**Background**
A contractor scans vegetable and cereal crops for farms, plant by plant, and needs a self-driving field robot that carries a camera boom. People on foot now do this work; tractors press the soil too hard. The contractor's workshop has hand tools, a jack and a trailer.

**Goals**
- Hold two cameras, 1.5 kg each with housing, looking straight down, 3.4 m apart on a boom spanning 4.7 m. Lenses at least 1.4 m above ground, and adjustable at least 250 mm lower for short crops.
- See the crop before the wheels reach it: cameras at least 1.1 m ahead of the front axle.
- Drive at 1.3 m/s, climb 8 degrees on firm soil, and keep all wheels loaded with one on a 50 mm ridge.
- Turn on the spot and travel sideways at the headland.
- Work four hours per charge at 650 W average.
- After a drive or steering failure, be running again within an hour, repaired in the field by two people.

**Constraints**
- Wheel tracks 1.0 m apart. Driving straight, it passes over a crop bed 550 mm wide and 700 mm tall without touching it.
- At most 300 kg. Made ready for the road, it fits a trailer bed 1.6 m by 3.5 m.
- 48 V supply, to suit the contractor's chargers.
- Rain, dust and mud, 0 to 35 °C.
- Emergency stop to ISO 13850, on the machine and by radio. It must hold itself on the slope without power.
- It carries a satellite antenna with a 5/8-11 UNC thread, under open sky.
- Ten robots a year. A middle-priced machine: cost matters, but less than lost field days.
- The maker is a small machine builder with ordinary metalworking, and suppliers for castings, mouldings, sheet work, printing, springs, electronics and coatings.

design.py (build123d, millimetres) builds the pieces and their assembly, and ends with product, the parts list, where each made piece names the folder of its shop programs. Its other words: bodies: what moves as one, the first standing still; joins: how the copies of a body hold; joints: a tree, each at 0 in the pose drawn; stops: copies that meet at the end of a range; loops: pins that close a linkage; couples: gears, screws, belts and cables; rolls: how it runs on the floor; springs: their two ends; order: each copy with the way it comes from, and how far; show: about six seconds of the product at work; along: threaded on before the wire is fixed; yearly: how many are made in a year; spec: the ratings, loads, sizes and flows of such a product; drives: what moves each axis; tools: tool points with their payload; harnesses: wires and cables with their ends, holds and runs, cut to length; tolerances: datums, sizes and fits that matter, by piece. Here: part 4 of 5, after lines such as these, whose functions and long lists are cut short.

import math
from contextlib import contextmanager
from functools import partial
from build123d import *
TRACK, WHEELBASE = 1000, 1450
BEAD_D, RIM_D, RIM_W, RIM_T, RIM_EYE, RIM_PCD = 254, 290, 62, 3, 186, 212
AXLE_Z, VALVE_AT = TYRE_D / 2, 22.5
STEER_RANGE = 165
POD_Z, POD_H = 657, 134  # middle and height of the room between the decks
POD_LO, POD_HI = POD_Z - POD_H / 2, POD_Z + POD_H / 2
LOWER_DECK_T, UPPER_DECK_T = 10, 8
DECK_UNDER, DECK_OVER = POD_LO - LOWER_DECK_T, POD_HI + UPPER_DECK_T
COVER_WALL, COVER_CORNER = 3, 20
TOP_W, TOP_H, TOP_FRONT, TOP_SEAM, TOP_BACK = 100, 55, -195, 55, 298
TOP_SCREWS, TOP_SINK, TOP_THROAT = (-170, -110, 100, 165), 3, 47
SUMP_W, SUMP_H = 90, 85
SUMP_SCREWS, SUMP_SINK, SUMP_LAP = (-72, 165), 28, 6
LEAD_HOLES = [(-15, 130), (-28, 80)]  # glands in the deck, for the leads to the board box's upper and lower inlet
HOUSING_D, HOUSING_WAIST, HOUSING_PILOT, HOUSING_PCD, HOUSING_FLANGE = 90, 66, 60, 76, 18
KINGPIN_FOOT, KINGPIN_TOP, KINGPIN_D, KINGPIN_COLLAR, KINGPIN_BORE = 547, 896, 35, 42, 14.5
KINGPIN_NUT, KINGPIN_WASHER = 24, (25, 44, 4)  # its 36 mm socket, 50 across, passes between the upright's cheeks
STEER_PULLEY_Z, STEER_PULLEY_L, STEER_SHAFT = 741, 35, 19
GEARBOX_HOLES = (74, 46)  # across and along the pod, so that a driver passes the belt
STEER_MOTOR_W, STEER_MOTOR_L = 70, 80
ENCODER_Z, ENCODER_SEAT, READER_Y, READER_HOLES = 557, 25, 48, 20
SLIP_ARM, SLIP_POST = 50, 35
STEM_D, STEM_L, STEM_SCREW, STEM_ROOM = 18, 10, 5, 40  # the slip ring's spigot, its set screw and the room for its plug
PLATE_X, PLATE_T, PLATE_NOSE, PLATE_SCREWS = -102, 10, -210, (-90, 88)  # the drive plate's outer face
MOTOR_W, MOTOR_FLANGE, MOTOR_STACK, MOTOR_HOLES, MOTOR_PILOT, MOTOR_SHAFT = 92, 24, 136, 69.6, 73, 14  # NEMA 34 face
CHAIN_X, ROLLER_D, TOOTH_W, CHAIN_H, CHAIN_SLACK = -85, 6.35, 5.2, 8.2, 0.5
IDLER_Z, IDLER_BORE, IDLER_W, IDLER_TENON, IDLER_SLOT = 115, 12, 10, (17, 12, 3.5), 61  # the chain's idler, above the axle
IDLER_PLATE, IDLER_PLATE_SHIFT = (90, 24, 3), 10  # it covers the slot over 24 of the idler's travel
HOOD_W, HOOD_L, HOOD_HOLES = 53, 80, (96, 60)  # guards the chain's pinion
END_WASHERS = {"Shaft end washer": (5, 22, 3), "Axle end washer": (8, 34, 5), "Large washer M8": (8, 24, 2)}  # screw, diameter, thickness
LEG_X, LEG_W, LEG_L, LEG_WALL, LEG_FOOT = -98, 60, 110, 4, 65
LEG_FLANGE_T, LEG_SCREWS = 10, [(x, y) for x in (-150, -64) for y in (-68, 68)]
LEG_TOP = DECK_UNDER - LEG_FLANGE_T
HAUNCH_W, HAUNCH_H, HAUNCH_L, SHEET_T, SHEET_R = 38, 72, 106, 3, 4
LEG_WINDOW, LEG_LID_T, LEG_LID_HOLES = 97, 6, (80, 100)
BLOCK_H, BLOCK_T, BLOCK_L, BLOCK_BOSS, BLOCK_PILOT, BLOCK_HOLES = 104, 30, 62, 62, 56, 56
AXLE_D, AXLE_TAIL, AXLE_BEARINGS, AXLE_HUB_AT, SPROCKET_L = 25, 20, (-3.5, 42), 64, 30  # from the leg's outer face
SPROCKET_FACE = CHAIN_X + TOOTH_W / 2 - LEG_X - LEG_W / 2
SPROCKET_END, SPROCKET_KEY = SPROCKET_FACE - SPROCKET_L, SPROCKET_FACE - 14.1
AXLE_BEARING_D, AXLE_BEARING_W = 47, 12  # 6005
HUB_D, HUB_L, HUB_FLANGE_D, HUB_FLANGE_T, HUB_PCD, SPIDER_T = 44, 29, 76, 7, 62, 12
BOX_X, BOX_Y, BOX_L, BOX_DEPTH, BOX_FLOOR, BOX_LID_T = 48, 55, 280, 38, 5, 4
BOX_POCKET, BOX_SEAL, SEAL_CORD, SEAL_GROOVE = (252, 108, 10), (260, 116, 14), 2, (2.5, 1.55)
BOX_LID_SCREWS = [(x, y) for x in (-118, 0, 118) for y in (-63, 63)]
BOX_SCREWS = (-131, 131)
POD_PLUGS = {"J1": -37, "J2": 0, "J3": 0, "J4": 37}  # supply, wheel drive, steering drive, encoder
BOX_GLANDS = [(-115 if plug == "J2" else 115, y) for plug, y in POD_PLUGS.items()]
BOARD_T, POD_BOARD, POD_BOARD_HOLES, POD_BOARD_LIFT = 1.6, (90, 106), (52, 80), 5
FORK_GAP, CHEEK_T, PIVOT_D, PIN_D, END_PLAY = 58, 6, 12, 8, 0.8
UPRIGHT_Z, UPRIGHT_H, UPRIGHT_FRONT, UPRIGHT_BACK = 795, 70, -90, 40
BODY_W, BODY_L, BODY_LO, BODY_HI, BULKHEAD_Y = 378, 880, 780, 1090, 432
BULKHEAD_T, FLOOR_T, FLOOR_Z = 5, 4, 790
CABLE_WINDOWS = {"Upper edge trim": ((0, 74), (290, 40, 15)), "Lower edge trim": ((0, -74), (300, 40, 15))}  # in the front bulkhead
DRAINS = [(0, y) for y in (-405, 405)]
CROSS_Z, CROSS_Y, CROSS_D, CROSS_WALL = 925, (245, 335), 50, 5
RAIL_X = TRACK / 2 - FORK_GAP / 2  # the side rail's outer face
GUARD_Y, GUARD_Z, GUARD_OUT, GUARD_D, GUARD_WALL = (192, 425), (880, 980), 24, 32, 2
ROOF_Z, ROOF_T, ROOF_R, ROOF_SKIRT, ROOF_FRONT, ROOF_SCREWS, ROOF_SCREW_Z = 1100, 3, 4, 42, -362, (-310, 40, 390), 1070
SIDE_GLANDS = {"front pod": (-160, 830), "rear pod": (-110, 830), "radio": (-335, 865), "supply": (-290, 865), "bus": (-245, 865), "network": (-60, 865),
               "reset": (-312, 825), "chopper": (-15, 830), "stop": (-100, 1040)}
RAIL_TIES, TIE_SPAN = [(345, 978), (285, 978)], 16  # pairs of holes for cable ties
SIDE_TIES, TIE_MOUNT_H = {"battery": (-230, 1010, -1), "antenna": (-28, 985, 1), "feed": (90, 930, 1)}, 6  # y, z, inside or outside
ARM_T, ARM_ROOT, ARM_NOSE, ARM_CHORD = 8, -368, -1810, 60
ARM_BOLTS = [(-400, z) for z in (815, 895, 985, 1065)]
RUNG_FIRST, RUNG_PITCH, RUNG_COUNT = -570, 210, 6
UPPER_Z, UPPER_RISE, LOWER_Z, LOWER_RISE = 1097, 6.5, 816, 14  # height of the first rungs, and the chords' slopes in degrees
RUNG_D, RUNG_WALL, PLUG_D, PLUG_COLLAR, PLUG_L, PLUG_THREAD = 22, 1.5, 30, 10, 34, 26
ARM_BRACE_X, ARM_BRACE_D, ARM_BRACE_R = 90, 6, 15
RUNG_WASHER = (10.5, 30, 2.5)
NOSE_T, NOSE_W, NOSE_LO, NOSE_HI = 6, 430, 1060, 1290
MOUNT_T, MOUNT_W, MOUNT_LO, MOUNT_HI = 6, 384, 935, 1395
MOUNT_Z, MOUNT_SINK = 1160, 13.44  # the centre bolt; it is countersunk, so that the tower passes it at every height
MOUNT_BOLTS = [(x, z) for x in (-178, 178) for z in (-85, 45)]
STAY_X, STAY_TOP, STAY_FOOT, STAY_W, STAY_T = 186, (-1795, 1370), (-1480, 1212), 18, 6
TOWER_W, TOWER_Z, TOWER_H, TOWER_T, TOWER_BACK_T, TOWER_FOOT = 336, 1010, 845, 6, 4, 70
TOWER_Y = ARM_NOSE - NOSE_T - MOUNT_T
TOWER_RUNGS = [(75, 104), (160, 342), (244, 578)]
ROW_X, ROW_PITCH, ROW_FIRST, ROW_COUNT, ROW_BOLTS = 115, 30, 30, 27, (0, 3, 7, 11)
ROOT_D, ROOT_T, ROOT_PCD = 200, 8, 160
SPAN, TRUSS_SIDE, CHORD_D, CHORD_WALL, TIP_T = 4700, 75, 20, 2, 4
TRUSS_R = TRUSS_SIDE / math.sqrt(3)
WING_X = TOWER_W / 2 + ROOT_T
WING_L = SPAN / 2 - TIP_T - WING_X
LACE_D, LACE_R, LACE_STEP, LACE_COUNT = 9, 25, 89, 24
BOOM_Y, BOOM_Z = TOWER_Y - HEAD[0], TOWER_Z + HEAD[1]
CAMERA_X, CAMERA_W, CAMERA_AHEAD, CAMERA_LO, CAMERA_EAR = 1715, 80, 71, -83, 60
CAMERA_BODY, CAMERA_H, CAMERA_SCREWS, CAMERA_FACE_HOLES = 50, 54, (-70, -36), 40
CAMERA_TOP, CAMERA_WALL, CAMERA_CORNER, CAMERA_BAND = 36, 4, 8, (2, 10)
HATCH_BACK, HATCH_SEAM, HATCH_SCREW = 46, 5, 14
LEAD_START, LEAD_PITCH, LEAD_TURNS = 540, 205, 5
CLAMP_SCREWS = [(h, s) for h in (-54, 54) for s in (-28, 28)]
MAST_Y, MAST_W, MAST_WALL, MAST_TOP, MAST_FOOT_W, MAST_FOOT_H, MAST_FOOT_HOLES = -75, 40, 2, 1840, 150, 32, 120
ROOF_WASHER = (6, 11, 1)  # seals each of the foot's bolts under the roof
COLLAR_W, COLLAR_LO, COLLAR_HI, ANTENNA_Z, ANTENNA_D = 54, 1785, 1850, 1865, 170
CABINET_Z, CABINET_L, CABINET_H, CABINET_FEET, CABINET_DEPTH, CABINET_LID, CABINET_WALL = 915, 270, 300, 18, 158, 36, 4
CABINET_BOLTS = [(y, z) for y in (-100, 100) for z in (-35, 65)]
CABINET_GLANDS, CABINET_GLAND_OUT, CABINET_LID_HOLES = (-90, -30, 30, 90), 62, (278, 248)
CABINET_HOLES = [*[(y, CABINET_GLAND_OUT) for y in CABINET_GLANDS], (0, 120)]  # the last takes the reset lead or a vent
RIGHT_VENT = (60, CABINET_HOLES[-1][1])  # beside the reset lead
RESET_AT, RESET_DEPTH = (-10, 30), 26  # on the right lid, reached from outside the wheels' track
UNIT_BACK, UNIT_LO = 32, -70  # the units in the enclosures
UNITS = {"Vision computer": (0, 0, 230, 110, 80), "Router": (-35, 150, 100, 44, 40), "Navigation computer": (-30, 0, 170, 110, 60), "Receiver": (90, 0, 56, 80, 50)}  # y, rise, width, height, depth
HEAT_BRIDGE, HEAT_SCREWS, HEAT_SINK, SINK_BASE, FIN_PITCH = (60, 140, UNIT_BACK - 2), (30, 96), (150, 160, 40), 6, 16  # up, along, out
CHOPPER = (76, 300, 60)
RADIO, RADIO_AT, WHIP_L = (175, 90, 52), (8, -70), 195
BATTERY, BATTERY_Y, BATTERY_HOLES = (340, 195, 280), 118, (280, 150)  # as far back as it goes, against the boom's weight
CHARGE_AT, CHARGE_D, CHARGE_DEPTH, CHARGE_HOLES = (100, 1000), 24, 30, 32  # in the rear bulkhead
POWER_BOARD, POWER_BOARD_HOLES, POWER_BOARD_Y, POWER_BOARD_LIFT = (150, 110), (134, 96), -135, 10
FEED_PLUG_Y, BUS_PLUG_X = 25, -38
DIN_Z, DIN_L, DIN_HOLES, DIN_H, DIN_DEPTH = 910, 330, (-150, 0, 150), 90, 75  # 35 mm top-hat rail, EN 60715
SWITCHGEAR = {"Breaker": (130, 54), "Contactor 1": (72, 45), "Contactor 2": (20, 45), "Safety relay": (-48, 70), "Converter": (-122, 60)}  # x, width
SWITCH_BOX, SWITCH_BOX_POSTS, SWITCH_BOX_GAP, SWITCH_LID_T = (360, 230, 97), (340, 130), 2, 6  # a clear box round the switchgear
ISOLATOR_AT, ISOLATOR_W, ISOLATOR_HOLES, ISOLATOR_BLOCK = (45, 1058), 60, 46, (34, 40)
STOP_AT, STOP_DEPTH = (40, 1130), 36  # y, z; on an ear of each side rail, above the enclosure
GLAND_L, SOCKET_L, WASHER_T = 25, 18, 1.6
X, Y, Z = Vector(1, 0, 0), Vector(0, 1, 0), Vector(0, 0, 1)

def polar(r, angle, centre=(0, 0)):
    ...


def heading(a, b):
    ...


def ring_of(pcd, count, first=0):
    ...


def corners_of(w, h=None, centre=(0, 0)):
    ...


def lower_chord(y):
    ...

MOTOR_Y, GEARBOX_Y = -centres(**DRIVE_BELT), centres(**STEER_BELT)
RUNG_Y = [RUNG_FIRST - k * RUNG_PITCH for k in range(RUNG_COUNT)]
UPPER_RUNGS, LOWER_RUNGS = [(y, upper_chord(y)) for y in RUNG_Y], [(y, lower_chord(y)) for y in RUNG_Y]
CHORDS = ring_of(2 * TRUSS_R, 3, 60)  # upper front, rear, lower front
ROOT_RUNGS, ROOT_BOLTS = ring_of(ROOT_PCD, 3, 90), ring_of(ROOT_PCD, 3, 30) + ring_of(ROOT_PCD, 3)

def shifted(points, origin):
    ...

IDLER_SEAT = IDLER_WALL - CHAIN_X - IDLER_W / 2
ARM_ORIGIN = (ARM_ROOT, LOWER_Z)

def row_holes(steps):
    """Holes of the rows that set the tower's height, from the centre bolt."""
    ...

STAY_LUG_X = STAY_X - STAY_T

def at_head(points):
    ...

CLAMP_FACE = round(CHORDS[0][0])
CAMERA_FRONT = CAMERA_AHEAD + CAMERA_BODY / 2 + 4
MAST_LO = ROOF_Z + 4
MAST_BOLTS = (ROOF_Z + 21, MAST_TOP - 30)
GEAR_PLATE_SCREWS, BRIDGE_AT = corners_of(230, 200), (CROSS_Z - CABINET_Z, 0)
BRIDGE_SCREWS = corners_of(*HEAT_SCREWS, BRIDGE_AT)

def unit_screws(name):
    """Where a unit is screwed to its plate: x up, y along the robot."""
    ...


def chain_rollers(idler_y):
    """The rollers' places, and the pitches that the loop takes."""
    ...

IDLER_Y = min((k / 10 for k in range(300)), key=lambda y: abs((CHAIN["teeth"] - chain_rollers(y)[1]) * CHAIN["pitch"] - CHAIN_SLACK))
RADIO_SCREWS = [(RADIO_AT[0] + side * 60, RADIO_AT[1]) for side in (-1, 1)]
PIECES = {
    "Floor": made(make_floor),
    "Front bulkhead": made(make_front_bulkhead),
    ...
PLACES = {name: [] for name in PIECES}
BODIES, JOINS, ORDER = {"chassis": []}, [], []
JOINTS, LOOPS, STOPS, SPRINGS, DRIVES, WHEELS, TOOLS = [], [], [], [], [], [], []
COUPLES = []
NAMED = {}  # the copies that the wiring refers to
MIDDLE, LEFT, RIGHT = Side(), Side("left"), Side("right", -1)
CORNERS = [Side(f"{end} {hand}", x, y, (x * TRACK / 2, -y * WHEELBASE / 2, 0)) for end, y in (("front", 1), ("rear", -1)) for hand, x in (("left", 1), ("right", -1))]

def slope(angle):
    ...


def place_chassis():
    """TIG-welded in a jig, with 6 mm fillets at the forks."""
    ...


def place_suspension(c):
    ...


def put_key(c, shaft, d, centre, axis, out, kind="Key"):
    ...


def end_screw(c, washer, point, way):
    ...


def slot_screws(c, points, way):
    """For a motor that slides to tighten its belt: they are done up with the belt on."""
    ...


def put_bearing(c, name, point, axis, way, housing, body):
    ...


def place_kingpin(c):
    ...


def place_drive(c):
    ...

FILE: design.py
def place_leg(c, pinion):
    def on_axle(z):
        return Vector(LEG_X + LEG_W / 2 + z, 0, AXLE_Z)

    c.body, inner, ahead = "pod", LEG_X - LEG_W / 2, c.way(-Y)
    idler_at = on_axle(0) + Z * IDLER_Z + ahead * IDLER_Y  # on the strand that is slack when the robot drives forward
    with c.group("leg", -Z):
        leg = c.put("Leg", c.along((LEG_X, 0, AXLE_Z), Z, X))
        flange = c.put("Leg flange", c.flat((LEG_X, 0, LEG_TOP + LEG_FLANGE_T / 2), X, Y), Z, weld=leg)
        c.put("Leg haunch", c.along((inner, 0, LEG_TOP - HAUNCH_H), Vector(HAUNCH_H, 0, HAUNCH_W), Vector(-HAUNCH_W, 0, HAUNCH_H)), -X, weld=[leg, flange])
        with c.group("idler", path=[list(c.way(-X * LEG_WALL)), list(-Z * 240)]):
            c.put("Idler post", c.along(idler_at - X * LEG_WALL, -X, Y))
            seat, (up, forward) = idler_at - X * (LEG_WALL + IDLER_SEAT), min(shifted(chain_rollers(IDLER_Y)[0], (IDLER_Z, IDLER_Y)), key=lambda p: math.hypot(*p))
            _, idler = c.step([c.copy("Idler bearing ring", c.along(seat, -X)), c.copy("Idler sprocket", c.along(seat - X * IDLER_W / 2, X, Z * up + ahead * forward), "idler")], -X)
            c.fasten("Large washer M8", [seat - X * IDLER_W], -X)
            c.fasten("Nylon patch button screw M8x12", [seat - X * (IDLER_W + END_WASHERS["Large washer M8"][2])], -X)
        c.put("Idler plate", c.flat(idler_at + X * IDLER_PLATE[2] / 2, ahead, Z), X)
        c.fasten("Nylon patch button screw M8x12", [idler_at + X * IDLER_PLATE[2]], X)
        with c.group("axle", X):
            housing = c.put("Axle block", c.along(on_axle(0), X))
            rings = [put_bearing(c, "Axle bearing", on_axle(AXLE_BEARINGS[1]), X, X, housing, "wheel")]
            c.body = "wheel"
            c.put("Axle spacer", c.along(on_axle(AXLE_BEARINGS[0] + AXLE_BEARING_W), X), -X)
            rings.append(put_bearing(c, "Axle bearing", on_axle(AXLE_BEARINGS[0]), X, -X, housing, "wheel"))
            c.put("Axle seal", c.along(on_axle(BLOCK_L - 7), X), X, body="pod", press=housing)
            axle = c.put("Axle", c.along(on_axle(0), X), X, 130, press=rings)
            c.put("Sprocket spacer", c.along(on_axle(SPROCKET_FACE), X), -X)
            put_key(c, axle, AXLE_TAIL, on_axle(SPROCKET_KEY), X, Z)
            put_key(c, axle, AXLE_D, on_axle(AXLE_HUB_AT + HUB_L / 2), X, Z)
        c.fasten("Nylon patch button screw M8x20", [on_axle(-LEG_WALL) + (0, *p) for p in corners_of(BLOCK_HOLES)], -X, 90, "pod")
        sprocket = c.put("Axle sprocket", c.along(on_axle(SPROCKET_FACE), -X), -X)
        end_screw(c, "Axle end washer", on_axle(SPROCKET_END), -X)
    c.body = "pod"
    c.fasten("Nylon patch cap screw M8x20", [(*p, LEG_TOP) for p in LEG_SCREWS], -Z)
    chain, = c.step([c.copy("Chain", c.flat((CHAIN_X, 0, AXLE_Z), Z, ahead))], in_place="threaded")  # closed by a link at the leg's window
    for way in (-Y, Y):
        c.put("Chain guard", c.flat((PLATE_X, 0, POD_Z), X, way), Y if way.Y > 0 else Z, 140)
    c.fasten("Nylon patch button screw M4x10", [(PLATE_X + COVER_WALL, y, POD_Z + z) for y, z in corners_of(*HOOD_HOLES)], X)
    c.put("Leg lid", c.flat((inner - LEG_LID_T / 2, 0, AXLE_Z), Y, Z), -X)
    c.fasten("Nylon patch button screw M4x10", [(inner - LEG_LID_T, y, AXLE_Z + z) for y, z in corners_of(*LEG_LID_HOLES)], -X)
    c.put("Leg plug", c.along((LEG_X, 0, AXLE_Z - LEG_FOOT), Z, X), -Z, glue=leg)  # bedded in elastic sealant
    c.joint("wheel", "hinge", "pod", "wheel", (0, 0, AXLE_Z), X)
    COUPLES.insert(0, {"follows": c.called("countershaft"), "drive": c.called("wheel"), "between": [pinion, sprocket], "belt": chain})
    c.joint("idler", "hinge", "pod", "idler", seat - X * IDLER_W / 2, X)
    COUPLES.append({"follows": c.called("idler"), "drive": c.called("wheel"), "between": [idler, sprocket], "belt": chain, "crossed": True})


def place_board_box(c):
    box = c.along((BOX_X, BOX_Y, POD_Z), X, Y)

    def on_box(points, depth):
        return [(BOX_X + depth, BOX_Y + y, POD_Z + z * c.x * c.y) for y, z in points]

    with c.group("board box", X):
        c.put("Board box", box)
        for plug, at in zip(POD_PLUGS, on_box(BOX_GLANDS, 0)):
            NAMED[c.called(plug)] = *c.fasten("Signal cable gland" if plug == "J4" else "Drive cable gland", [at], -X), Vector(at)
        NAMED[c.called("board")] = c.put("Pod board", box * Pos(0, 0, BOX_FLOOR + POD_BOARD_LIFT), X)
        c.fasten("Nylon patch cap screw M3x6", on_box(corners_of(*POD_BOARD_HOLES), BOX_FLOOR + POD_BOARD_LIFT + BOARD_T), X, 50)
        c.put("Box seal", box * Pos(0, 0, BOX_DEPTH - SEAL_GROOVE[1] + SEAL_CORD / 2), X)
    c.fasten("Nylon patch cap screw M6x20", [(BOX_X + BOX_DEPTH / 2, BOX_Y + y, DECK_UNDER) for y in BOX_SCREWS], -Z)
    for plug in ("J1", "J4"):
        at = Vector(*LEAD_HOLES[NAMED[c.called(plug)][1].Z < POD_Z], POD_LO)
        NAMED[c.called("deck " + plug)] = *c.fasten("Signal cable gland" if plug == "J4" else "Drive cable gland", [at], Z), at
    return on_box(BOX_LID_SCREWS, BOX_DEPTH + BOX_LID_T)


def place_steering(c, kingpin):
    c.put("Upper deck", c.flat((0, 0, POD_HI + UPPER_DECK_T / 2), X, Y), Z, 180)
    screws = ring_of(HOUSING_PCD, 4, 45) + [(PLATE_X - PLATE_T / 2, y) for y in PLATE_SCREWS] + [(BOX_X + BOX_DEPTH / 2, BOX_Y + y) for y in BOX_SCREWS]
    c.fasten("Nylon patch cap screw M6x20", [(*p, DECK_OVER) for p in screws], Z)
    unit, belt_z = c.along((0, GEARBOX_Y, POD_HI), Z), STEER_PULLEY_Z + STEER_PULLEY_L / 2
    gearbox, motor, output = c.step([c.copy("Steering gearbox", unit), c.copy("Steering motor", unit), c.copy("Steering output", unit, "steering output")], -Z)
    c.body = "steering output"
    put_key(c, output, STEER_SHAFT, (0, GEARBOX_Y, belt_z), Z, Y)
    small = c.put("Steering pulley", c.along((0, GEARBOX_Y, STEER_PULLEY_Z), Z), Z)
    end_screw(c, "Large washer M8", (0, GEARBOX_Y, STEER_PULLEY_Z + STEER_PULLEY_L), Z)
    c.body = "upright"
    put_key(c, kingpin, KINGPIN_D, (0, 0, belt_z), Z, -Y)
    large = c.put("Kingpin pulley", c.along((0, 0, STEER_PULLEY_Z), Z, -Y), Z, 160)
    c.put("Kingpin spacer", c.along((0, 0, STEER_PULLEY_Z + STEER_PULLEY_L), Z), Z, 120)
    c.body = "pod"
    belt, = c.step([c.copy("Steering belt", c.along((0, 0, belt_z), Z))], in_place="wound")  # endless, lowered together with the small pulley
    slot_screws(c, [(*p, DECK_OVER) for p in corners_of(*GEARBOX_HOLES, (0, GEARBOX_Y))], Z)

    ring, reader = c.step([c.copy("Encoder ring", c.along((0, 0, ENCODER_Z), Z), "upright"), c.copy("Encoder reader", c.along((0, 0, DECK_UNDER), Z))], -Z)
    JOINS.append([ring, kingpin, "glue"])  # retaining compound
    c.fasten("Nylon patch cap screw M4x12", [(side * READER_HOLES / 2, READER_Y, DECK_UNDER - 4) for side in (-1, 1)], -Z)
    c.fasten("Slip ring post", [(0, -SLIP_ARM, DECK_UNDER)], -Z)
    NAMED[c.called("socket")], = c.fasten("Pod socket", [(0, 0, KINGPIN_TOP)], Z, body="upright")  # its leads hang free down the bore while it is screwed in
    slip = c.along((0, 0, KINGPIN_FOOT), Z)
    stem, case = c.step([c.copy("Slip ring stem", slip, "upright"), c.copy("Slip ring case", slip)], -Z)
    c.fasten("Set screw M4x4", [(0, ENCODER_SEAT / 2, KINGPIN_FOOT + STEM_SCREW)], Y, body="upright")
    c.fasten("Nylon patch cap screw M4x8", [(0, -SLIP_ARM, DECK_UNDER - SLIP_POST - 2)], -Z)

    c.joint("steering", "hinge", "upright", "pod", (0, 0, POD_Z), Z, range=[-STEER_RANGE, STEER_RANGE])
    c.joint("steering output", "hinge", "pod", "steering output", (0, GEARBOX_Y, POD_HI), Z)
    COUPLES.append({"follows": c.called("steering output"), "drive": c.called("steering"), "between": [small, large], "belt": belt})
    DRIVES.append({"joint": c.called("steering"), "by": [gearbox, output], "rated": 32, "peak": 45, "speed": 90})
    NAMED.update({c.called("steering motor"): motor, c.called("reader"): reader, c.called("stem"): stem, c.called("slip ring"): case})


def place_wheel(c):
    c.body, centre, hub_x = "wheel", (0, 0, AXLE_Z), LEG_X + LEG_W / 2 + AXLE_HUB_AT
    with c.group("wheel", X, 150):
        inner = c.put("Rim half", c.along(centre, -X, slope(VALVE_AT)))
        tyre = c.put("Tyre", c.along(centre, X, slope(VALVE_AT)), X, press=inner)  # the air in its tube holds the beads on both halves
        c.put("Rim half", c.along(centre, X, slope(VALVE_AT)), X, press=tyre)
        c.bolt("Nylon patch button screw M8x16", 8, [(RIM_T, y, AXLE_Z + z) for y, z in ring_of(RIM_PCD, 4)], X, 2 * RIM_T)
        c.put("Wheel spider", c.along((RIM_T + SPIDER_T / 2, 0, AXLE_Z), X), X)
        c.fasten("Nylon patch cap screw M8x20", [(-RIM_T, y, AXLE_Z + z) for y, z in ring_of(RIM_PCD, 4, 45)], -X)
        c.put("Wheel hub", c.along((hub_x, 0, AXLE_Z), X), -X)
        c.fasten("Nylon patch cap screw M6x20", [(RIM_T + SPIDER_T, y, AXLE_Z + z) for y, z in ring_of(HUB_PCD, 4, 45)], X)
    end_screw(c, "Axle end washer", (hub_x + HUB_L, 0, AXLE_Z), X)
    WHEELS.append([c.called("wheel"), tyre])


def place_pod(c):
    """A module that one nut and one plug join to the robot."""
    with c.group("pod", -Z, 150):
        kingpin = place_kingpin(c)
        place_leg(c, place_drive(c))
        lid_screws = place_board_box(c)
        place_steering(c, kingpin)
        c.put("Board box lid", c.flat((BOX_X + BOX_DEPTH + BOX_LID_T / 2, BOX_Y, POD_Z), Y, Z), X)
        c.fasten("Nylon patch button screw M4x10", lid_screws, X)
        for cover, way in (("Slip ring cover", Y), ("Slip ring cover nose", -Y)):
            c.put(cover, c.along((0, 0, DECK_UNDER), Z), way, 220)
        c.fasten("Nylon patch cap screw M5x65", [(0, y, DECK_UNDER - SUMP_H + SUMP_SINK) for y in SUMP_SCREWS], -Z, 110)
        for cover in ("Kingpin cover", "Pinion cover"):
            c.put(cover, c.along((0, 0, DECK_OVER), Z), Z, 160)
        c.fasten("Nylon patch button screw M5x60", [(0, y, DECK_OVER + TOP_H - TOP_SINK) for y in TOP_SCREWS], Z)
        place_wheel(c)
        c.body = "upright"
        put_key(c, kingpin, KINGPIN_D, (0, 0, UPRIGHT_Z + UPRIGHT_H / 2), Z, -Y)
    c.fasten("Kingpin washer", [(0, 0, UPRIGHT_Z + UPRIGHT_H)], Z, 80)
    c.fasten("Kingpin nut", [(0, 0, UPRIGHT_Z + UPRIGHT_H + KINGPIN_WASHER[2])], Z, 80)
    c.body = None


def place_electrics():
    """The welded bay and the clear box on its front are one closed room: cables enter by glands, and it breathes through the floor."""
    m, face = MIDDLE, -BULKHEAD_Y
    for s, unused in ((LEFT, ("radio", "bus", "reset", "chopper")), (RIGHT, ())):
        for use, (y, z) in SIDE_GLANDS.items():
            piece = "Blanking plug" if use in unused else "Drive cable gland" if "pod" in use or use == "chopper" else "Signal cable gland"
            NAMED[s.called(use + " gland")], = s.fasten(piece, [(BODY_W / 2, y, z)], X)
        s.fasten("Stop button", [(RAIL_X, *STOP_AT)], X, 60)
        s.fasten("Stop button nut", [(RAIL_X - CHEEK_T, *STOP_AT)], -X, 60)
    m.fasten("Breather", [(*p, FLOOR_Z - FLOOR_T) for p in DRAINS], -Z)
    for use, (y, z, side) in SIDE_TIES.items():
        for s in (LEFT, RIGHT) if use == "feed" else (RIGHT,):
            place = s.along(((BODY_W - CHEEK_T + side * CHEEK_T) / 2, y, z), X * side, Z if use == "antenna" else Y)
            NAMED[s.called(use + " tie")] = s.put("Tie mount", place, X * side, 30, glue=NAMED[s.called("body side")])
    m.put("Charging socket", m.along((CHARGE_AT[0], BULKHEAD_Y, CHARGE_AT[1]), Y), Y)
    m.fasten("Nylon patch button screw M4x10", [(x, BULKHEAD_Y + 4, z) for x, z in corners_of(CHARGE_HOLES, centre=CHARGE_AT)], Y)
    for name, ((x, z), _) in CABLE_WINDOWS.items():
        m.step([m.copy(name, m.flat((x, face + BULKHEAD_T / 2, DIN_Z + z), X, Z))], in_place="wound")  # a strip, pushed on along the edge
    posts, board_z = corners_of(*POWER_BOARD_HOLES, (0, POWER_BOARD_Y)), FLOOR_Z + POWER_BOARD_LIFT
    m.fasten("Board post", [(*p, FLOOR_Z) for p in posts], Z)
    m.put("Power board", Pos(0, POWER_BOARD_Y, board_z), Z, 320)
    m.fasten("Nylon patch cap screw M3x6", [(*p, board_z + BOARD_T) for p in posts], Z)
    m.put("Isolator", m.along((ISOLATOR_AT[0], face, ISOLATOR_AT[1]), -Y, X), -Y)
    m.fasten("Nylon patch cap screw M5x12", [(x, face + BULKHEAD_T, z) for x, z in corners_of(ISOLATOR_HOLES, centre=ISOLATOR_AT)], Y)
    rail = m.put("Switchgear rail", m.along((0, face, DIN_Z), -Y, X), -Y)
    m.fasten("Nylon patch button screw M5x6", [(x, face - 1, DIN_Z) for x in DIN_HOLES], -Y)
    for name, (x, _) in SWITCHGEAR.items():
        m.put(name, m.along((x, face, DIN_Z), -Y, X), -Y, snap=rail)
    for piece in ("Switchgear gasket", "Switchgear box"):
        m.put(piece, m.along((0, face, DIN_Z), -Y, X), -Y, 120)
    m.fasten("Nylon patch cap screw M5x12", [(x, face + BULKHEAD_T, DIN_Z + z) for x, z in corners_of(*SWITCH_BOX_POSTS)], Y)
    m.put("Battery", Pos(0, BATTERY_Y, FLOOR_Z), Z, 320)
    m.fasten("Nylon patch cap screw M8x20", [(*p, FLOOR_Z - FLOOR_T) for p in corners_of(*BATTERY_HOLES, (0, BATTERY_Y))], -Z)


def close_switchgear():
    """The lid slides up behind the arm's first rung."""
    m, face = MIDDLE, -BULKHEAD_Y - SWITCH_BOX[2]
    m.put("Switchgear lid", m.along((0, face, DIN_Z), -Y, X), -Z, 260)
    m.fasten("Nylon patch button screw M5x12", [(x, face - SWITCH_LID_T, DIN_Z + z) for x, z in corners_of(*SWITCH_BOX_POSTS)], -Y, 15)


def inside(points, out):
    """Points of an enclosure, so far out from the side rail."""
    return [(RAIL_X + out, y, CABINET_Z + z) for z, y in points]


def facing_out(s, out, centre=(0, 0)):
    return s.along(inside([centre], out)[0], X)


def place_enclosure(s, units):
    """Each side rail spreads heat: the vision computer's on the left, the brake chopper's on the right. The faces between get thermal compound."""
    behind_rail = s.along((RAIL_X - CHEEK_T, 0, CROSS_Z), -X)
    holes = [inside([(-CABINET_H / 2, y)], out)[0] for y, out in CABINET_HOLES]
    if s is RIGHT:
        s.put("Brake chopper", behind_rail, -X)
        s.fasten("Nylon patch cap screw M5x16", inside(BRIDGE_SCREWS, 0), X)
    s.put("Enclosure" if s is RIGHT else "Vision enclosure", facing_out(s, 0), X, 150)
    s.fasten("Nylon patch cap screw M6x16", inside([(z, y) for y, z in CABINET_BOLTS], -CHEEK_T), -X)
    s.fasten("Breather", [holes.pop()] if s is LEFT else inside([(-CABINET_H / 2, RIGHT_VENT[0])], RIGHT_VENT[1]), -Z)
    if s is LEFT:
        s.put("Heat bridge", s.along((RAIL_X + HEAT_BRIDGE[2] / 2, 0, CROSS_Z), Y), X, 180)
        s.put("Bridge gasket", facing_out(s, CABINET_FEET + CABINET_WALL, BRIDGE_AT), X, 160)
    NAMED[s.called("enclosure glands")] = s.fasten("Signal cable gland", holes, -Z)
    with s.group("computers", X, 160):
        s.put("Gear plate", s.flat((RAIL_X + UNIT_BACK - 1, 0, CABINET_Z), Z, Y))
        for name in units:
            s.put(name, facing_out(s, UNIT_BACK, (unit_screws(name)[0][0], UNITS[name][0])), X)
            s.fasten("Nylon patch cap screw M4x8", inside(unit_screws(name), UNIT_BACK - 2), -X)
    s.fasten("Nylon patch cap screw M4x8", inside(GEAR_PLATE_SCREWS, UNIT_BACK), X, 160)
    if s is LEFT:
        s.put("Heat sink", behind_rail, -X)
        s.fasten("Nylon patch cap screw M5x55", inside(BRIDGE_SCREWS, -CHEEK_T - SINK_BASE), -X, 100)


def close_enclosure(s):
    with s.group("enclosure lid", X):
        s.put(s.name.capitalize() + " enclosure lid", facing_out(s, CABINET_DEPTH))
        if s is RIGHT:
            outside = CABINET_DEPTH + CABINET_LID
            whip, = inside([(RADIO_AT[0] + RADIO[0] / 2, RADIO_AT[1])], outside + RADIO[2] / 2)
            s.step([s.copy("Radio stop", facing_out(s, outside, RADIO_AT)), s.copy("Radio aerial", s.along(whip, Z))], X)
            for piece, lift in (("Sealing washer", 0), ("Nylon patch cap screw M5x12", 1)):
                s.fasten(piece, inside(RADIO_SCREWS, outside - CABINET_WALL - lift), -X, 60)
            s.fasten("Reset button", inside([RESET_AT], outside), X, 60)
            s.fasten("Stop button nut", inside([RESET_AT], outside - CABINET_WALL), -X, 60)
    s.fasten("Nylon patch cap screw M5x12", inside(corners_of(*CABINET_LID_HOLES), CABINET_DEPTH + 4), X, 60)


def place_roof():
    m = MIDDLE
    with m.group("roof", Z):
        roof = m.put("Roof", m.along((0, 0, ROOF_Z), -Z))
        m.put("Roof gasket", m.along((0, 0, ROOF_Z - ROOF_T), -Z, X), -Z, glue=roof)
        m.put("Mast foot", m.along((0, MAST_Y, ROOF_Z), Z), Z)
        bolts = corners_of(MAST_FOOT_HOLES, centre=(0, MAST_Y))
        m.fasten("Nylon patch cap screw M6x20", [(*p, ROOF_Z + 8) for p in bolts], Z)
        for piece, drop in (("Roof sealing washer", 0), ("Lock nut M6", ROOF_WASHER[2])):
            m.fasten(piece, [(*p, ROOF_Z - ROOF_T - drop) for p in bolts], -Z, 22)
        m.put("Mast", m.along((0, MAST_Y, MAST_LO), Z), Z)
        with m.group("antenna", Z):
            m.put("Mast collar", m.along((0, MAST_Y, COLLAR_LO), Z))
            m.put("Antenna spacer", Pos(0, MAST_Y, COLLAR_HI), Z)
            m.put("Antenna", Pos(0, MAST_Y, ANTENNA_Z), Z)
            m.fasten("Antenna bolt", [(0, MAST_Y, MAST_TOP)], -Z, 110)
        m.bolt("Nylon patch cap screw M5x65", 5, [(-COLLAR_W / 2, MAST_Y, z) for z in MAST_BOLTS], -X, COLLAR_W)
    for s in (LEFT, RIGHT):
        s.fasten("Nylon patch button screw M6x10", [(BODY_W / 2 + ROOF_T, y, ROOF_SCREW_Z) for y in ROOF_SCREWS], X)


def rung_tube(piece, width, y, z, way=None, **joins):
    return MIDDLE.put(piece, MIDDLE.along((PLUG_COLLAR - width / 2, y, z), X), way, **joins)


def rung_plugs(tube, width, y, z):
    for s in (LEFT, RIGHT):
        s.put("Rung plug", s.along((width / 2, y, z), -X), X, 40, glue=tube)


def place_rung(piece, width, y, z, way, travel=100):
    """A tube with a threaded plug bonded into each end."""
    with MIDDLE.group(f"{piece.lower()} {len(PLACES[piece]) + 1}", way, travel):
        rung_plugs(rung_tube(piece, width, y, z), width, y, z)


def place_arm():
    """All welding is done before a plug is bonded."""
    m, outside = MIDDLE, BODY_W / 2 + ARM_T
    braced = [(LOWER_RUNGS[k], -Z) if k % 2 == 0 else (UPPER_RUNGS[k], Z) for k in range(RUNG_COUNT)]
    plain = [(UPPER_RUNGS[k], Z) if k % 2 == 0 else (LOWER_RUNGS[k], -Z) for k in range(RUNG_COUNT)]
    with m.group("arm", -Y, 250):
        nose = m.put("Nose plate", m.flat((0, ARM_NOSE - NOSE_T / 2, MOUNT_Z), X, Z))
        for s in (LEFT, RIGHT):
            NAMED[s.called("arm side")] = s.put("Arm side", s.flat((outside - ARM_T / 2, *ARM_ORIGIN), Y, Z), Y, weld=nose)
        with m.group("bracing", Z, 400):
            tubes = NAMED["braced rungs"] = [rung_tube("Arm rung", BODY_W, *LOWER_RUNGS[0])]
            braces = [s.put("Arm brace", s.flat((ARM_BRACE_X, *ARM_ORIGIN), Y, Z), Z, weld=tubes[0]) for s in (LEFT, RIGHT)]
            tubes += [rung_tube("Arm rung", BODY_W, *p, way, weld=braces) for p, way in braced[1:]]
            for tube, (p, _) in zip(tubes, braced):
                rung_plugs(tube, BODY_W, *p)
        for p, way in plain:
            place_rung("Arm rung", BODY_W, *p, way)
        for s in (LEFT, RIGHT):
            for piece, lift in (("Large washer M10", 0), ("Nylon patch button screw M10x30", RUNG_WASHER[2])):
                s.fasten(piece, [(outside + lift, *p) for p in LOWER_RUNGS + UPPER_RUNGS], X)
    for s in (LEFT, RIGHT):
        s.bolt("Nylon patch button screw M10x30", 10, [(outside, *p) for p in ARM_BOLTS], X, ARM_T + CHEEK_T)
    with m.group("mounting plate", -Y):
        plate = m.put("Mounting plate", m.flat((0, TOWER_Y + MOUNT_T / 2, MOUNT_Z), X, Z))
        for s in (LEFT, RIGHT):
            s.put("Stay lug", s.flat((STAY_LUG_X, *STAY_TOP), Y, Z), Y, weld=plate)
    m.bolt("Nylon patch cap screw M6x20", 6, [(x, TOWER_Y, MOUNT_Z + z) for x, z in MOUNT_BOLTS], -Y, NOSE_T + MOUNT_T)
    m.bolt("Countersunk screw M6x25", 6, [(0, TOWER_Y, MOUNT_Z)], -Y, NOSE_T + MOUNT_T)
    for s in (LEFT, RIGHT):
        rise = heading(STAY_FOOT, STAY_TOP)
        NAMED[s.called("stay")] = s.put("Stay", s.flat((STAY_X, *STAY_FOOT), slope(rise), slope(rise + 90)), Z)
        s.bolt("Nylon patch cap screw M6x25", 6, [(outside, *STAY_FOOT)], X, ARM_T + STAY_T)
        s.bolt("Nylon patch cap screw M6x20", 6, [(STAY_X + STAY_T / 2, *STAY_TOP)], X, 2 * STAY_T)


def on_tower(x, points):
    return [(x, TOWER_Y - f, TOWER_Z + h) for f, h in points]


def on_boom(x, f=0, h=0):
    return Vector(x, BOOM_Y - f, BOOM_Z + h)


def place_tower():
    m = MIDDLE
    with m.group("tower", -Y):
        back = m.put("Tower back", m.flat((0, TOWER_Y - TOWER_BACK_T / 2, TOWER_Z), X, Z))
        for s in (LEFT, RIGHT):
            NAMED[s.called("tower side")] = s.put("Tower side", s.flat(((TOWER_W - TOWER_T) / 2, TOWER_Y, TOWER_Z), -Y, Z), X, weld=back)
        rungs = TOWER_RUNGS + at_head(ROOT_RUNGS)
        for _, y, z in on_tower(0, rungs):
            place_rung("Tower rung", TOWER_W - 2 * TOWER_T, y, z, -Y, 260)
        for s in (LEFT, RIGHT):
            s.fasten("Nylon patch button screw M10x25", on_tower(TOWER_W / 2, rungs), X)
    for rows, grip, length in ((ROW_BOLTS[1:3], MOUNT_T + NOSE_T, 30), (ROW_BOLTS[::3], MOUNT_T, 25)):
        m.bolt(f"Nylon patch cap screw M8x{length}", 8, [(x, TOWER_Y - TOWER_BACK_T, MOUNT_Z + z) for x, z in row_holes(rows)], -Y, TOWER_BACK_T + grip)
    for s in (LEFT, RIGHT):
        place_wing(s)
        place_camera(s)


def place_wing(s):
    """TIG-welded in a jig; the root plate, four times as thick as a chord's wall, is warmed first."""
    with s.group("wing", X):
        root = s.put("Wing root", s.flat(on_boom(WING_X - ROOT_T / 2), -Y, Z))
        chords = NAMED[s.called("chords")] = [s.put("Wing chord", s.along(on_boom(WING_X, *p), X), X, weld=root) for p in CHORDS]
        for k, chord in enumerate(chords):
            a, b, axis = on_boom(WING_X, *CHORDS[k]), on_boom(WING_X, *CHORDS[k - 1]), on_boom(WING_X)
            start = (a + b) / 2 + X * (WING_L - LACE_COUNT * LACE_STEP) / 2
            s.put("Wing lacing", s.flat(start, X, b - a), (a + b) / 2 - axis, weld=[chord, chords[k - 1]])
            out = (a - axis).normalized()
            s.put("Wing gusset", s.flat(a + out * CHORD_D / 2, X, out), out, weld=[root, chord])
        s.put("Wing tip", s.flat(on_boom((SPAN - TIP_T) / 2), -Y, Z), X, weld=chords)
    for bolts in (ROOT_BOLTS[:3], ROOT_BOLTS[3:]):
        s.bolt("Nylon patch button screw M10x30", 10, [on_boom(WING_X, *p) for p in bolts], X, ROOT_T + TOWER_T)


def place_camera(s):
    truss, face = s.flat(on_boom(CAMERA_X), -Y, Z), on_boom(CAMERA_X, CAMERA_AHEAD, CAMERA_LO)
    with s.group("camera", -Y):
        housing = s.put("Camera housing", truss)
        inserts = s.fasten("Insert", [on_boom(CAMERA_X + x, CLAMP_FACE + 1, h) for h, x in CLAMP_SCREWS], Y)
        inserts += s.fasten("Insert", [on_boom(CAMERA_X, CAMERA_FRONT - CAMERA_WALL, HATCH_SCREW)], -Y)
        JOINS.extend([insert, housing, "press"] for insert in inserts)  # knurled, and set with heat
        camera = NAMED[s.called("camera")] = s.put("Camera", s.along(face, Z, -Y), -Z)
        s.fasten("Nylon patch button screw M4x10", [on_boom(CAMERA_X, CAMERA_FRONT, h) for h in CAMERA_SCREWS], -Y)
        s.put("Camera floor", s.along(face, Z, -Y), -Z)
        s.fasten("Nylon patch cap screw M3x8", [face + (*p, -COVER_WALL) for p in corners_of(CAMERA_FACE_HOLES)], -Z)
        s.put("Camera lens", s.along(face, Z), -Z)
    NAMED[s.called("clamp")] = s.put("Camera clamp", truss, Y)  # four screws draw it and the housing onto the chords, across a gap of 2
    s.fasten("Nylon patch cap screw M4x20", [on_boom(CAMERA_X + x, CLAMP_FACE - 11, h) for h, x in CLAMP_SCREWS], Y)
    s.put("Camera hatch", truss, Z)  # after the lead's coupling nut is done up
    s.fasten("Nylon patch button screw M4x10", [on_boom(CAMERA_X, CAMERA_FRONT, HATCH_SCREW)], -Y)
    TOOLS.append({"on": camera, "at": list(s.point(face)), "payload_kg": 1.5})


place_chassis()
for corner in CORNERS:
    place_suspension(corner)
    place_pod(corner)
place_electrics()
place_enclosure(LEFT, ("Vision computer", "Router"))
place_enclosure(RIGHT, ("Navigation computer", "Receiver"))
place_arm()
place_roof()
close_enclosure(RIGHT)
close_switchgear()
place_tower()
close_enclosure(LEFT)

# ---- Wiring
# 48 V, 38 A: battery (50 A fuse), isolator, 40 A breaker, contactors 1 and 2 in series, power board, then a soft-start transistor, 10 A fuse and feed to each pod.
#   In a pod: socket, slip ring, pod board, 7.5 A fuse to the wheel motor's own drive, 3 A fuse to the steering actuator's own drive.
#   The wheel drives are set to draw 6 A at most, which gives the rated torque up to 1.3 m/s and the peak torque up to 0.6 m/s.
#   The brake chopper hangs on the power board, behind the contactors, and takes up to 450 W above 56 V when the battery is full or cut off.
#   The charging socket goes straight to the battery's charging port.
# 24 V, 7 A: 6 A breaker, converter, one 4 A output each to the vision computer, the navigation computer and the safety relay. Its 0 V meets GND on the power board.
# 3.3 V: made on each pod board for its controller and the kingpin's encoder.
# Signals: the navigation computer commands the eight drives over CAN, through the power board and the feeds. The receiver hangs on its
#   USB port and the antenna on the receiver. The cameras and the router take power and data from the vision computer.
# Stop: both buttons and the radio stop have two channels into the safety relay, and the navigation computer can trip it by dropping PERMIT.
#   The relay drops both contactors and the 24 V line RUN, which alone feeds the brake coils and the drives' STO inputs, and reports STOPPED.
#   It closes again only when both mirror contacts show their contactors open and the reset button is pressed and let go.
WHEEL_AMPS, STEER_AMPS, CONVERTER_AMPS, BRAKE_AMPS, STO_AMPS = 6, 2.5, 4, 0.55, 0.025
POD_AMPS, POD_RUN_AMPS = WHEEL_AMPS + STEER_AMPS, BRAKE_AMPS + 2 * STO_AMPS
HARNESSES = []
BUS_CORES = [("CANH", "white 0.34 mm2", 0.05), ("CANL", "blue 0.34 mm2", 0.05)]
STATUS_CORES = [("STOPPED", "yellow 0.34 mm2", 0.02), ("PERMIT", "grey 0.34 mm2", 0.02)]
ENCODER_CORES = [(net, colour + " 0.25 mm2", 0.03) for net, colour in (("+3V3", "red"), ("GND", "black"), ("CLOCK", "green"), ("DATA", "yellow"))]
DRIVE_CABLE, PATCH_CABLE = ("2x1.5 + 3x0.34 twisted pair robot cable", 8), ("Cat6 outdoor cable", 6)


def pair(net, mm2, amps, back="GND"):
    return [(net, f"red {mm2} mm2", amps), (back, f"black {mm2} mm2", amps)]


def drive_cores(net, amps=POD_AMPS, run=POD_RUN_AMPS):
    return pair(net, 1.5, amps) + BUS_CORES + [("RUN", "brown 0.34 mm2", run)]


def stop_cores(name):
    return [(f"{name} {k}", colour + " 0.5 mm2", 0.05) for k, colour in zip((11, 12, 21, 22), ("brown", "white", "blue", "grey"))]


def socket(s, on, by, at, out, row=None, **more):
    return {"on": on, "by": by, "at": list(s.point(at)), "out": list(s.way(out)), **({"row": list(s.way(row))} if row else {}), **more}


def board_plug(copy, ref):
    return {"board": copy, "ref": ref, "fitted_in_place": True, "keyed": "coding pins"}  # the XT90 is keyed by its shape instead


def gland(s, copy, at, along):
    return {"by": copy, "at": list(s.point(at)), "along": list(s.way(along))}


def tie(s, copy, at, along):
    return {"tie": copy, "at": list(s.point(at)), "along": list(s.way(along).normalized())}


def lay(s, name, after, start, route, end, cores=(), cable=None, amps=0.3, cover=None):
    """One cable, or a bundle of single wires. The route lists free lengths, holds, the jacket's end and the points that it is led through."""
    ends, holds, run = {"a": start, "b": end}, {}, ["a"]
    for item in route:
        if isinstance(item, dict):
            run.append("strip" if item.get("by") == "strip" else f"h{len(holds) + 1}")
            (ends if run[-1] == "strip" else holds)[run[-1]] = item
        else:
            run.append(item if isinstance(item, int) else list(s.point(item)))
    harness, pins = {"name": s.called(name), "after": after, "ends": ends, "holds": holds, "runs": [{"via": run + ["b"], "cover": cover} if cover else run + ["b"]]}, list(enumerate(cores, 1))
    bare = "strip" if "strip" in ends else "b" if cable else "a"
    if cable:
        load = {"cores": [[net, str(k), str(k), wire, current] for k, (net, wire, current) in pins]} if cores else {"amps": amps}
        harness["cables"] = [{"kind": cable[0], "d": cable[1], "from": "a", "to": bare, **load}]
    if bare != "b":
        harness["wires"] = [[net, f"{bare}.{k}", f"b.{k}", wire + " flex" * ("mm2" in wire), current] for k, (net, wire, current) in pins]
    HARNESSES.append(harness)

def wire_pod(c):
    def unit(name, at, out):
        return socket(c, NAMED[c.called(name)], "lead", at, out)

    def to_board(name, start, route, plug, cores, cable):
        copy, at = NAMED[c.called(plug)]
        strip = {"by": "strip", "at": list(c.point(at + X * 10)), "along": list(c.way(X)), "body": c.called("pod")}
        bow = at + (25, math.copysign(22, BOX_Y - at.Y), 0)
        lay(c, name, NAMED[c.called("slip ring")], start, [*route, gland(c, copy, at - X * 12, X), 22, strip, 76, bow], board_plug(NAMED[c.called("board")], plug), cores, cable)

    def riser(plug, below, dip):
        """From under the deck, through its gland, to the box's upper or lower inlet."""
        (copy, at), (_, y, z) = NAMED[c.called("deck " + plug)], NAMED[c.called(plug)][1]
        low = z < POD_Z
        return [below[low], (at.X / 2, at.Y - 25, dip), gland(c, copy, at + Z * 12, Z), 175 if low else 155, (at.X - 4, at.Y + 32, z + 26) if low else (at.X, at.Y + 8, z - 25), (-2, y - 5, z)]

    to_board("wheel motor lead", unit("wheel motor", (PLATE_X + 50, MOTOR_Y + MOTOR_W / 2 + 6, POD_Z), Y), [111], "J2", drive_cores("+48V_WHEEL", WHEEL_AMPS, BRAKE_AMPS + STO_AMPS), DRIVE_CABLE)
    to_board("steering lead", unit("steering motor", (-20, GEARBOX_Y - STEER_MOTOR_W / 2, POD_Z), -Y), [83], "J3", drive_cores("+48V_STEER", STEER_AMPS, STO_AMPS), DRIVE_CABLE)
    to_board("slip ring lead", unit("slip ring", (0, 19, 520), Y), riser("J1", (175, 125), 532), "J1", drive_cores("+48V"), DRIVE_CABLE)
    to_board("encoder lead", unit("reader", (8, READER_Y - 17, ENCODER_Z), -Z), riser("J4", (185, 162), 520), "J4", ENCODER_CORES, ("4x0.25 screened cable", 5.6))

    number, use, hand, half = 1 + CORNERS.index(c), "front pod" if c.y > 0 else "rear pod", LEFT if c.x > 0 else RIGHT, WHEELBASE / 2
    y, z = half + c.y * SIDE_GLANDS[use][0], SIDE_GLANDS[use][1]
    outer, inner = [tie(c, NAMED[hand.called("rail")], (-FORK_GAP / 2 - CHEEK_T - 4.2, half - p[0], p[1]), Y) for p in RAIL_TIES]
    cores, inlet = drive_cores(f"+48V_POD{number}"), NAMED[c.called("socket")]
    plug = socket(c, NAMED[c.called("stem")], "Micro-Fit 2x3", (0, 0, KINGPIN_FOOT + STEM_L), Z, X, amps=13, mm2=1.5)  # Micro-Fit+ contacts
    lay(c, "kingpin wires", inlet, unit("socket", (0, 0, KINGPIN_TOP - 10), -Z), [372], plug, cores, cover="sleeve")
    lay(c, "feed", "Power board-1", socket(c, inlet, "M12 power 5", (0, 0, KINGPIN_TOP + SOCKET_L), Z),
        [500, (-25, 25, 1040), (-85, 140, 1060), (-70, 280, 1008), outer, 61, inner, 355 if c.y > 0 else 370, (-100, half - 245, 965), (-170, half - 205, 950),
         *([] if c.y > 0 else [side_tie("feed", 8, -Y, hand), 295, (-235, y - 40, z + 60)]), gland(c, NAMED[hand.called(use + " gland")], ((BODY_W - TRACK + GLAND_L) / 2, y, z), -X), 125],
        board_plug("Power board-1", f"J{number + 1}"), cores, DRIVE_CABLE)


def terminals(unit, up, x=0, depth=58, pitch=14, row=X):
    """A row of screw terminals on top of a unit of the switchgear, or under it."""
    return socket(MIDDLE, unit + "-1", "ferrule", before_bulkhead(SWITCHGEAR[unit][0] + x, depth, DIN_Z + up * DIN_H / 2), Z * up, row, pitch=pitch)


def before_bulkhead(x, depth, z):
    return x, -BULKHEAD_Y - depth, z


def side_tie(use, d, along, s=RIGHT):
    y, z, side = SIDE_TIES[use]
    return tie(s, NAMED[s.called(use + " tie")], ((BODY_W - CHEEK_T) / 2 + side * (CHEEK_T / 2 + TIE_MOUNT_H + d / 2), y, z), along)


def wire_switchgear():
    def link(name, start, length, points, end, cores, **more):
        lay(m, name, "Converter-1", start, [length, *[before_bulkhead(*p) for p in points]], end, cores, **more)

    m, drives, upper, lower = MIDDLE, 4 * POD_AMPS, *[DIN_Z + z for (_, z), _ in CABLE_WINDOWS.values()]
    inlet, outlet = [socket(m, "Isolator-1", "ferrule", before_bulkhead(ISOLATOR_AT[0] + side * ISOLATOR_BLOCK[0] / 2, -28, ISOLATOR_AT[1]), X * side, Z, pitch=14) for side in (-1, 1)]
    lay(m, "battery lead", "Battery-1", socket(m, "Battery-1", "SB50", (-120, BATTERY_Y - BATTERY[1] / 2, 1000), -Y, X, keyed="blue housing"),
        [240, side_tie("battery", 13, -Y), 320, before_bulkhead(-90, -45, 1050)], inlet, pair("BATTERY", 16, drives + CONVERTER_AMPS))
    lay(m, "charging lead", "Battery-1", socket(m, "Battery-1", "SB50", (CHARGE_AT[0], BATTERY_Y + BATTERY[1] / 2, 1000), Y, X, keyed="grey housing"), [175, (CHARGE_AT[0], 320, 965)],
        socket(m, "Charging socket-1", "ferrule", (CHARGE_AT[0], BULKHEAD_Y - CHARGE_DEPTH, CHARGE_AT[1]), -Y, X, pitch=10), pair("CHARGE", 4, 15))
    link("isolator link", outlet, 195, [(105, -35, 1035), (125, -15, upper + 10), (130, 35, upper + 5)], terminals("Breaker", 1), pair("ISOLATED", 16, drives + CONVERTER_AMPS))
    link("breaker link", terminals("Breaker", -1), 100, [(101, 58, lower - 9)], terminals("Contactor 1", -1), pair("PROTECTED", 10, drives))
    link("contactor link", terminals("Contactor 1", 1), 95, [(46, 62, upper + 6)], terminals("Contactor 2", 1), pair("CHANNEL 1", 10, drives))
    link("drive supply", terminals("Contactor 2", -1, row=-X), 295, [(15, 0, lower - 5)], board_plug("Power board-1", "J1"),
         [("GND", "AWG8 silicone black", drives), ("+48V", "AWG8 silicone red", drives)])  # an XT90 has its minus on pin 1
    link("converter supply", terminals("Breaker", -1, 10, 25, 6), 280, [(100, 15, lower + 11), (-90, 15, lower + 11)], terminals("Converter", -1, 15, 25, 6), pair("AUXILIARY", 1.5, CONVERTER_AMPS))
    link("relay supply", terminals("Converter", 1, 15, 62, 5), 70, [(-88, 62, upper)], terminals("Safety relay", 1, -22, 62, 5), pair("+24V_RELAY", 0.75, 4 * POD_RUN_AMPS + 0.8, "0V"))
    for k, length, x, depth, rise in ((1, 135, 25, 20, 9), (2, 70, 0, 36, -4)):
        mirror = [(f"MIRROR {k} {pin}", colour + " 0.75 mm2", 0.02) for pin, colour in ((21, "orange"), (22, "violet"))]
        link(f"coil {k}", terminals("Safety relay", 1, 24, depth, 5), length, [(x, depth, upper + rise)], terminals(f"Contactor {k}", 1, 0, depth, 5), pair(f"COIL {k}", 0.75, 0.2, "0V") + mirror)
    link("run line", terminals("Safety relay", -1, 22, 36, 5), 310, [(-20, 0, lower), (-BUS_PLUG_X - 10, -120, lower + 5)], board_plug("Power board-1", "J7"),
         pair("RUN", 0.75, 4 * POD_RUN_AMPS, "0V>GND") + STATUS_CORES, cover="sleeve")
    routes = ([505, (40, -330, 990), before_bulkhead(-40, 0, upper + 12)],
              [445, (-115, -250, 1010), before_bulkhead(-110, 0, upper + 8)])
    for k, (s, at, route) in enumerate(zip((LEFT, RIGHT), ((2, 42), (-22, 28)), routes), 1):  # each dips before its gland, to drip
        lay(m, f"stop button {k}", "Battery-1", socket(s, f"Stop button-{k}", "M12 4", (RAIL_X - STOP_DEPTH, *STOP_AT), -X),
            [320, s.way((300, -50, 1005)), wall(s, "stop", -X), *route], terminals("Safety relay", 1, *at, 5), stop_cores(f"STOP {k}"), ("4x0.5 cable", 5.6))


def wall(s, use, way=X):
    return gland(s, NAMED[s.called(use + " gland")], ((BODY_W + GLAND_L) / 2, *SIDE_GLANDS[use]), way)


def entry(s, k, way=Z):
    y, out = CABINET_HOLES[k]
    return gland(s, NAMED[s.called("enclosure glands")][k], (RAIL_X + out, y, CABINET_Z - (CABINET_H + GLAND_L) / 2), way)


def port(s, unit, by, k):
    """The socket under a unit, straight above a gland."""
    return socket(s, unit + "-1", by, (RAIL_X + CABINET_GLAND_OUT, CABINET_GLANDS[k], CABINET_Z + UNIT_LO), -Z, Y, fitted_in_place=True)


def guard_tie(s, y, angle):
    x, z = polar(GUARD_D / 2 + 3.2, angle, (RAIL_X + FORK_GAP + CHEEK_T + GUARD_OUT, GUARD_Z[0]))
    return tie(s, NAMED[s.name, -1][0], (x, y, z), -Y)


def wire_enclosures():
    def drip_loop(use, k):
        y, end = SIDE_GLANDS[use][0], CABINET_GLANDS[k]
        return [(340, (2 * y + end) / 3, 790), (480, end - 15, 685)]

    def top(s, unit, by, y):
        return socket(s, unit + "-1", by, (row, y, CABINET_Z + UNIT_LO + UNITS[unit][3]), Z, Y)

    row = RAIL_X + UNIT_BACK + 20
    for s, unit, amps, k, x, lengths, points in ((LEFT, "Vision computer", 2.8, 2, 10, (450, 580), [before_bulkhead(-105, 0, 828), (-20, -350, 862), (100, -295, 866)]),
                                                 (RIGHT, "Navigation computer", 1, 0, -15, (295, 505), [before_bulkhead(130, 0, 828), (115, -330, 845)])):
        lay(s, "computer supply", "@" + s.called("computers"), terminals("Converter", -1, x, pitch=5),
            [lengths[0], *points, wall(s, "supply"), lengths[1], *drip_loop("supply", k), entry(s, k), 84], port(s, unit, "pluggable 5.08 2", k),
            pair(f"+24V_{s.name.upper()}", 1, amps, "0V"), ("2x1 cable", 6))
    lay(RIGHT, "bus", "@right computers", board_plug("Power board-1", "J6"), [210, wall(RIGHT, "bus"), 515, *drip_loop("bus", 1), entry(RIGHT, 1), 84],
        port(RIGHT, "Navigation computer", "pluggable 3.81 5", 1), [("GND", "black 0.34 mm2", 0.05)] + BUS_CORES + STATUS_CORES, ("5x0.34 twisted screened cable", 6))
    lay(RIGHT, "chopper lead", "Brake chopper-1", socket(RIGHT, "Brake chopper-1", "lead", (RAIL_X - CHEEK_T - 6, -15, CROSS_Z - CHOPPER[0] / 2), -Z),
        [310, (400, -15, 815), wall(RIGHT, "chopper", -X), 250, (50, -8, 815)], board_plug("Power board-1", "J8"), pair("+48V_CHOPPER", 1.5, 8), ("2x1.5 cable", 8))
    lay(RIGHT, "reset lead", "@right enclosure lid", socket(RIGHT, "Reset button-1", "lead", inside([RESET_AT], CABINET_DEPTH + CABINET_LID - RESET_DEPTH)[0], -X),
        [235, (RAIL_X + 115, -35, 870), entry(RIGHT, 4, -Z), 625, (560, -50, 670), (340, -280, 760), wall(RIGHT, "reset", -X), 285, (105, -325, 815), before_bulkhead(75, 0, 825)],
        terminals("Safety relay", -1, -24, 40, 5), [("RESET 1", "brown 0.75 mm2", 0.02), ("RESET 2", "blue 0.75 mm2", 0.02)], ("2x0.75 cable", 5.6))
    lay(MIDDLE, "network", "@right computers", port(RIGHT, "Navigation computer", "RJ45", 2),
        [72, entry(RIGHT, 2, -Z), 460, *map(RIGHT.way, drip_loop("network", 2)[::-1]), wall(RIGHT, "network", -X), 410, wall(LEFT, "network"),
         480, *drip_loop("network", 3), entry(LEFT, 3), 72], port(LEFT, "Vision computer", "RJ45", 3), cable=PATCH_CABLE)
    y, rise, width, height, _ = UNITS["Router"]
    lay(LEFT, "router patch", "@left computers", socket(LEFT, "Router-1", "RJ45", (row, y + width / 2, CABINET_Z + UNIT_LO + rise + height / 2), Y, Z), [67],
        top(LEFT, "Vision computer", "RJ45", 80), cable=PATCH_CABLE)
    lay(RIGHT, "receiver lead", "@right computers", top(RIGHT, "Receiver", "USB-C", 85), [150, (row, 45, 1015)], top(RIGHT, "Navigation computer", "USB-A", 10),
        cable=("USB cable", 4), amps=0.4)
    radio = (RAIL_X + CABINET_DEPTH + CABINET_LID + RADIO[2] / 2, RADIO_AT[1], CABINET_Z + RADIO_AT[0] - RADIO[0] / 2)
    lay(RIGHT, "radio stop lead", "@right enclosure lid", socket(RIGHT, "Radio stop-1", "lead", radio, -Z),
        [330, (665, -130, 780), guard_tie(RIGHT, -290, 270), 420, (480, -370, 842), wall(RIGHT, "radio", -X), 295, (70, -370, 850), before_bulkhead(55, 0, 828)],
        terminals("Safety relay", -1, pitch=5), pair("+24V_RADIO", 0.5, 0.15, "0V") + stop_cores("RADIO"), ("6x0.5 cable", 6))
    mast = [tie(RIGHT, "Mast-1", (MAST_W / 2 + 3, MAST_Y, z), -Z) for z in (1730, 1550, 1370, 1190)]
    lay(RIGHT, "antenna lead", "@roof", socket(RIGHT, "Antenna-1", "SMA", (32, MAST_Y, ANTENNA_Z + 12), X),
        [190, (80, MAST_Y, MAST_TOP), mast[0], 182, mast[1], 182, mast[2], 182, mast[3], 370, (80, -65, 1125), (200, -35, 1112), (218, -28, 1060), side_tie("antenna", 6, -Z),
         570, (330, 60, 790), (480, 85, 685), entry(RIGHT, 3), 80], port(RIGHT, "Receiver", "SMA", 3), cable=("coax RG223", 5.4), amps=0.05)


def wire_camera(s, k, approach):
    """From the left enclosure along the arm, up the stay, and wound round the wing."""
    route = [72, entry(LEFT, k, -Z), *[s.way(item) if isinstance(item, tuple) else item for item in approach]]
    along, rise, reach = slope(180 - LOWER_RISE), slope(heading(STAY_FOOT, STAY_TOP)), TRUSS_R + CHORD_D / 2 + 3.2
    for y, length in zip(RUNG_Y[1:], (218, 218, 218, 510)):
        y += RUNG_PITCH / 2
        route += [tie(s, NAMED[s.called("arm side")], (BODY_W / 2 - 3.2, y, lower_chord(y) + 22), along), length]
    route += [(168, -1480, 1120), (162, -1570, 1230), tie(s, NAMED[s.called("stay")], Vector(STAY_X - STAY_T / 2 - 3.2, *STAY_FOOT) + rise * 230, rise),
              745, (176, -1765, 1400), (198, -1830, 1455), (250, -1945, 1585), (410, -1965, 1655)]
    for turn in range(LEAD_TURNS + 1):
        x, last = LEAD_START + turn * LEAD_PITCH, turn == LEAD_TURNS
        route += [tie(s, NAMED[s.called("chords")][1], on_boom(x, -reach), X + Z), 280 if last else 440]
        route += [on_boom(x + LEAD_PITCH * step / 6, *polar(reach + 3, 180 - 60 * step)) for step in range(1, 6) if not last]
    lay(s, "camera lead", NAMED[s.called("clamp")], port(LEFT, "Vision computer", "RJ45", k), [*route, on_boom(x + 30, -25, 55), on_boom(x + 55, 35, 58), on_boom(x + 80, 68, 18)],
        socket(s, NAMED[s.called("camera")], "M12 8", on_boom(CAMERA_X, CAMERA_AHEAD, CAMERA_LO + CAMERA_H + 10), Z, exit=list(s.way(-X))), cable=PATCH_CABLE)


for corner in CORNERS:
    wire_pod(corner)
wire_switchgear()
wire_enclosures()
wire_camera(LEFT, 0, [340, (560, -140, 695), guard_tie(LEFT, -280, 315), 630, (490, -365, 842), (330, -430, 890), (200, -570, 890)])
wire_camera(RIGHT, 1, [375, (510, -90, 680), guard_tie(LEFT, -240, 265), 715, (480, -325, 842), (300, -440, 865), (200, -550, 862), (90, RUNG_FIRST - 5, 846),
                       tie(LEFT, NAMED["braced rungs"][0], (0, RUNG_FIRST, LOWER_Z + RUNG_D / 2 + 3.2), -X), 265, (-90, RUNG_FIRST - 5, 850), (-165, -600, 852)])


def copies(name):
    piece = PIECES[name][0]()
    return [place * piece for place in PLACES[name]]


if __name__ == "__main__":
    assembly = Compound(children=[
        *copies("Floor"),  # Floor
        *copies("Front bulkhead"),  # Front bulkhead
        *copies("Rear bulkhead"),  # Rear bulkhead
        *copies("Body side"),  # Body side
        *copies("Cross tube"),  # Cross tube
        *copies("Side rail"),  # Side rail
        *copies("Corner cheek"),  # Corner cheek
        *copies("Fork plate"),  # Fork plate
        *copies("Fork web"),  # Fork web
        *copies("Cheek bridge"),  # Cheek bridge
        *copies("Guard lug"),  # Guard lug
        *copies("Guard tube"),  # Guard tube
        *copies("Roof"),  # Roof
        *copies("Link"),  # Link
        *copies("Upright"),  # Upright
        *copies("Upright cheek"),  # Upright cheek
        *copies("Push rod"),  # Push rod
        *copies("Rocker"),  # Rocker
        *copies("Pivot spacer"),  # Pivot spacer
        *copies("Front spring"),  # Front spring
        *copies("Rear spring"),  # Rear spring
        *copies("Kingpin"),  # Kingpin
        *copies("Kingpin housing"),  # Kingpin housing
        *copies("Seal sleeve"),  # Seal sleeve
        *copies("Kingpin spacer"),  # Kingpin spacer
        *copies("Lower deck"),  # Lower deck
        *copies("Upper deck"),  # Upper deck
        *copies("Drive plate"),  # Drive plate
        *copies("Countershaft housing"),  # Countershaft housing
        *copies("Countershaft"),  # Countershaft
        *copies("Countershaft spacer"),  # Countershaft spacer
        *copies("Shaft end washer"),  # Shaft end washer
        *copies("Chain guard"),  # Chain guard
        *copies("Belt case"),  # Belt case
        *copies("Belt case lid"),  # Belt case lid
        *copies("Kingpin cover"),  # Kingpin cover
        *copies("Pinion cover"),  # Pinion cover
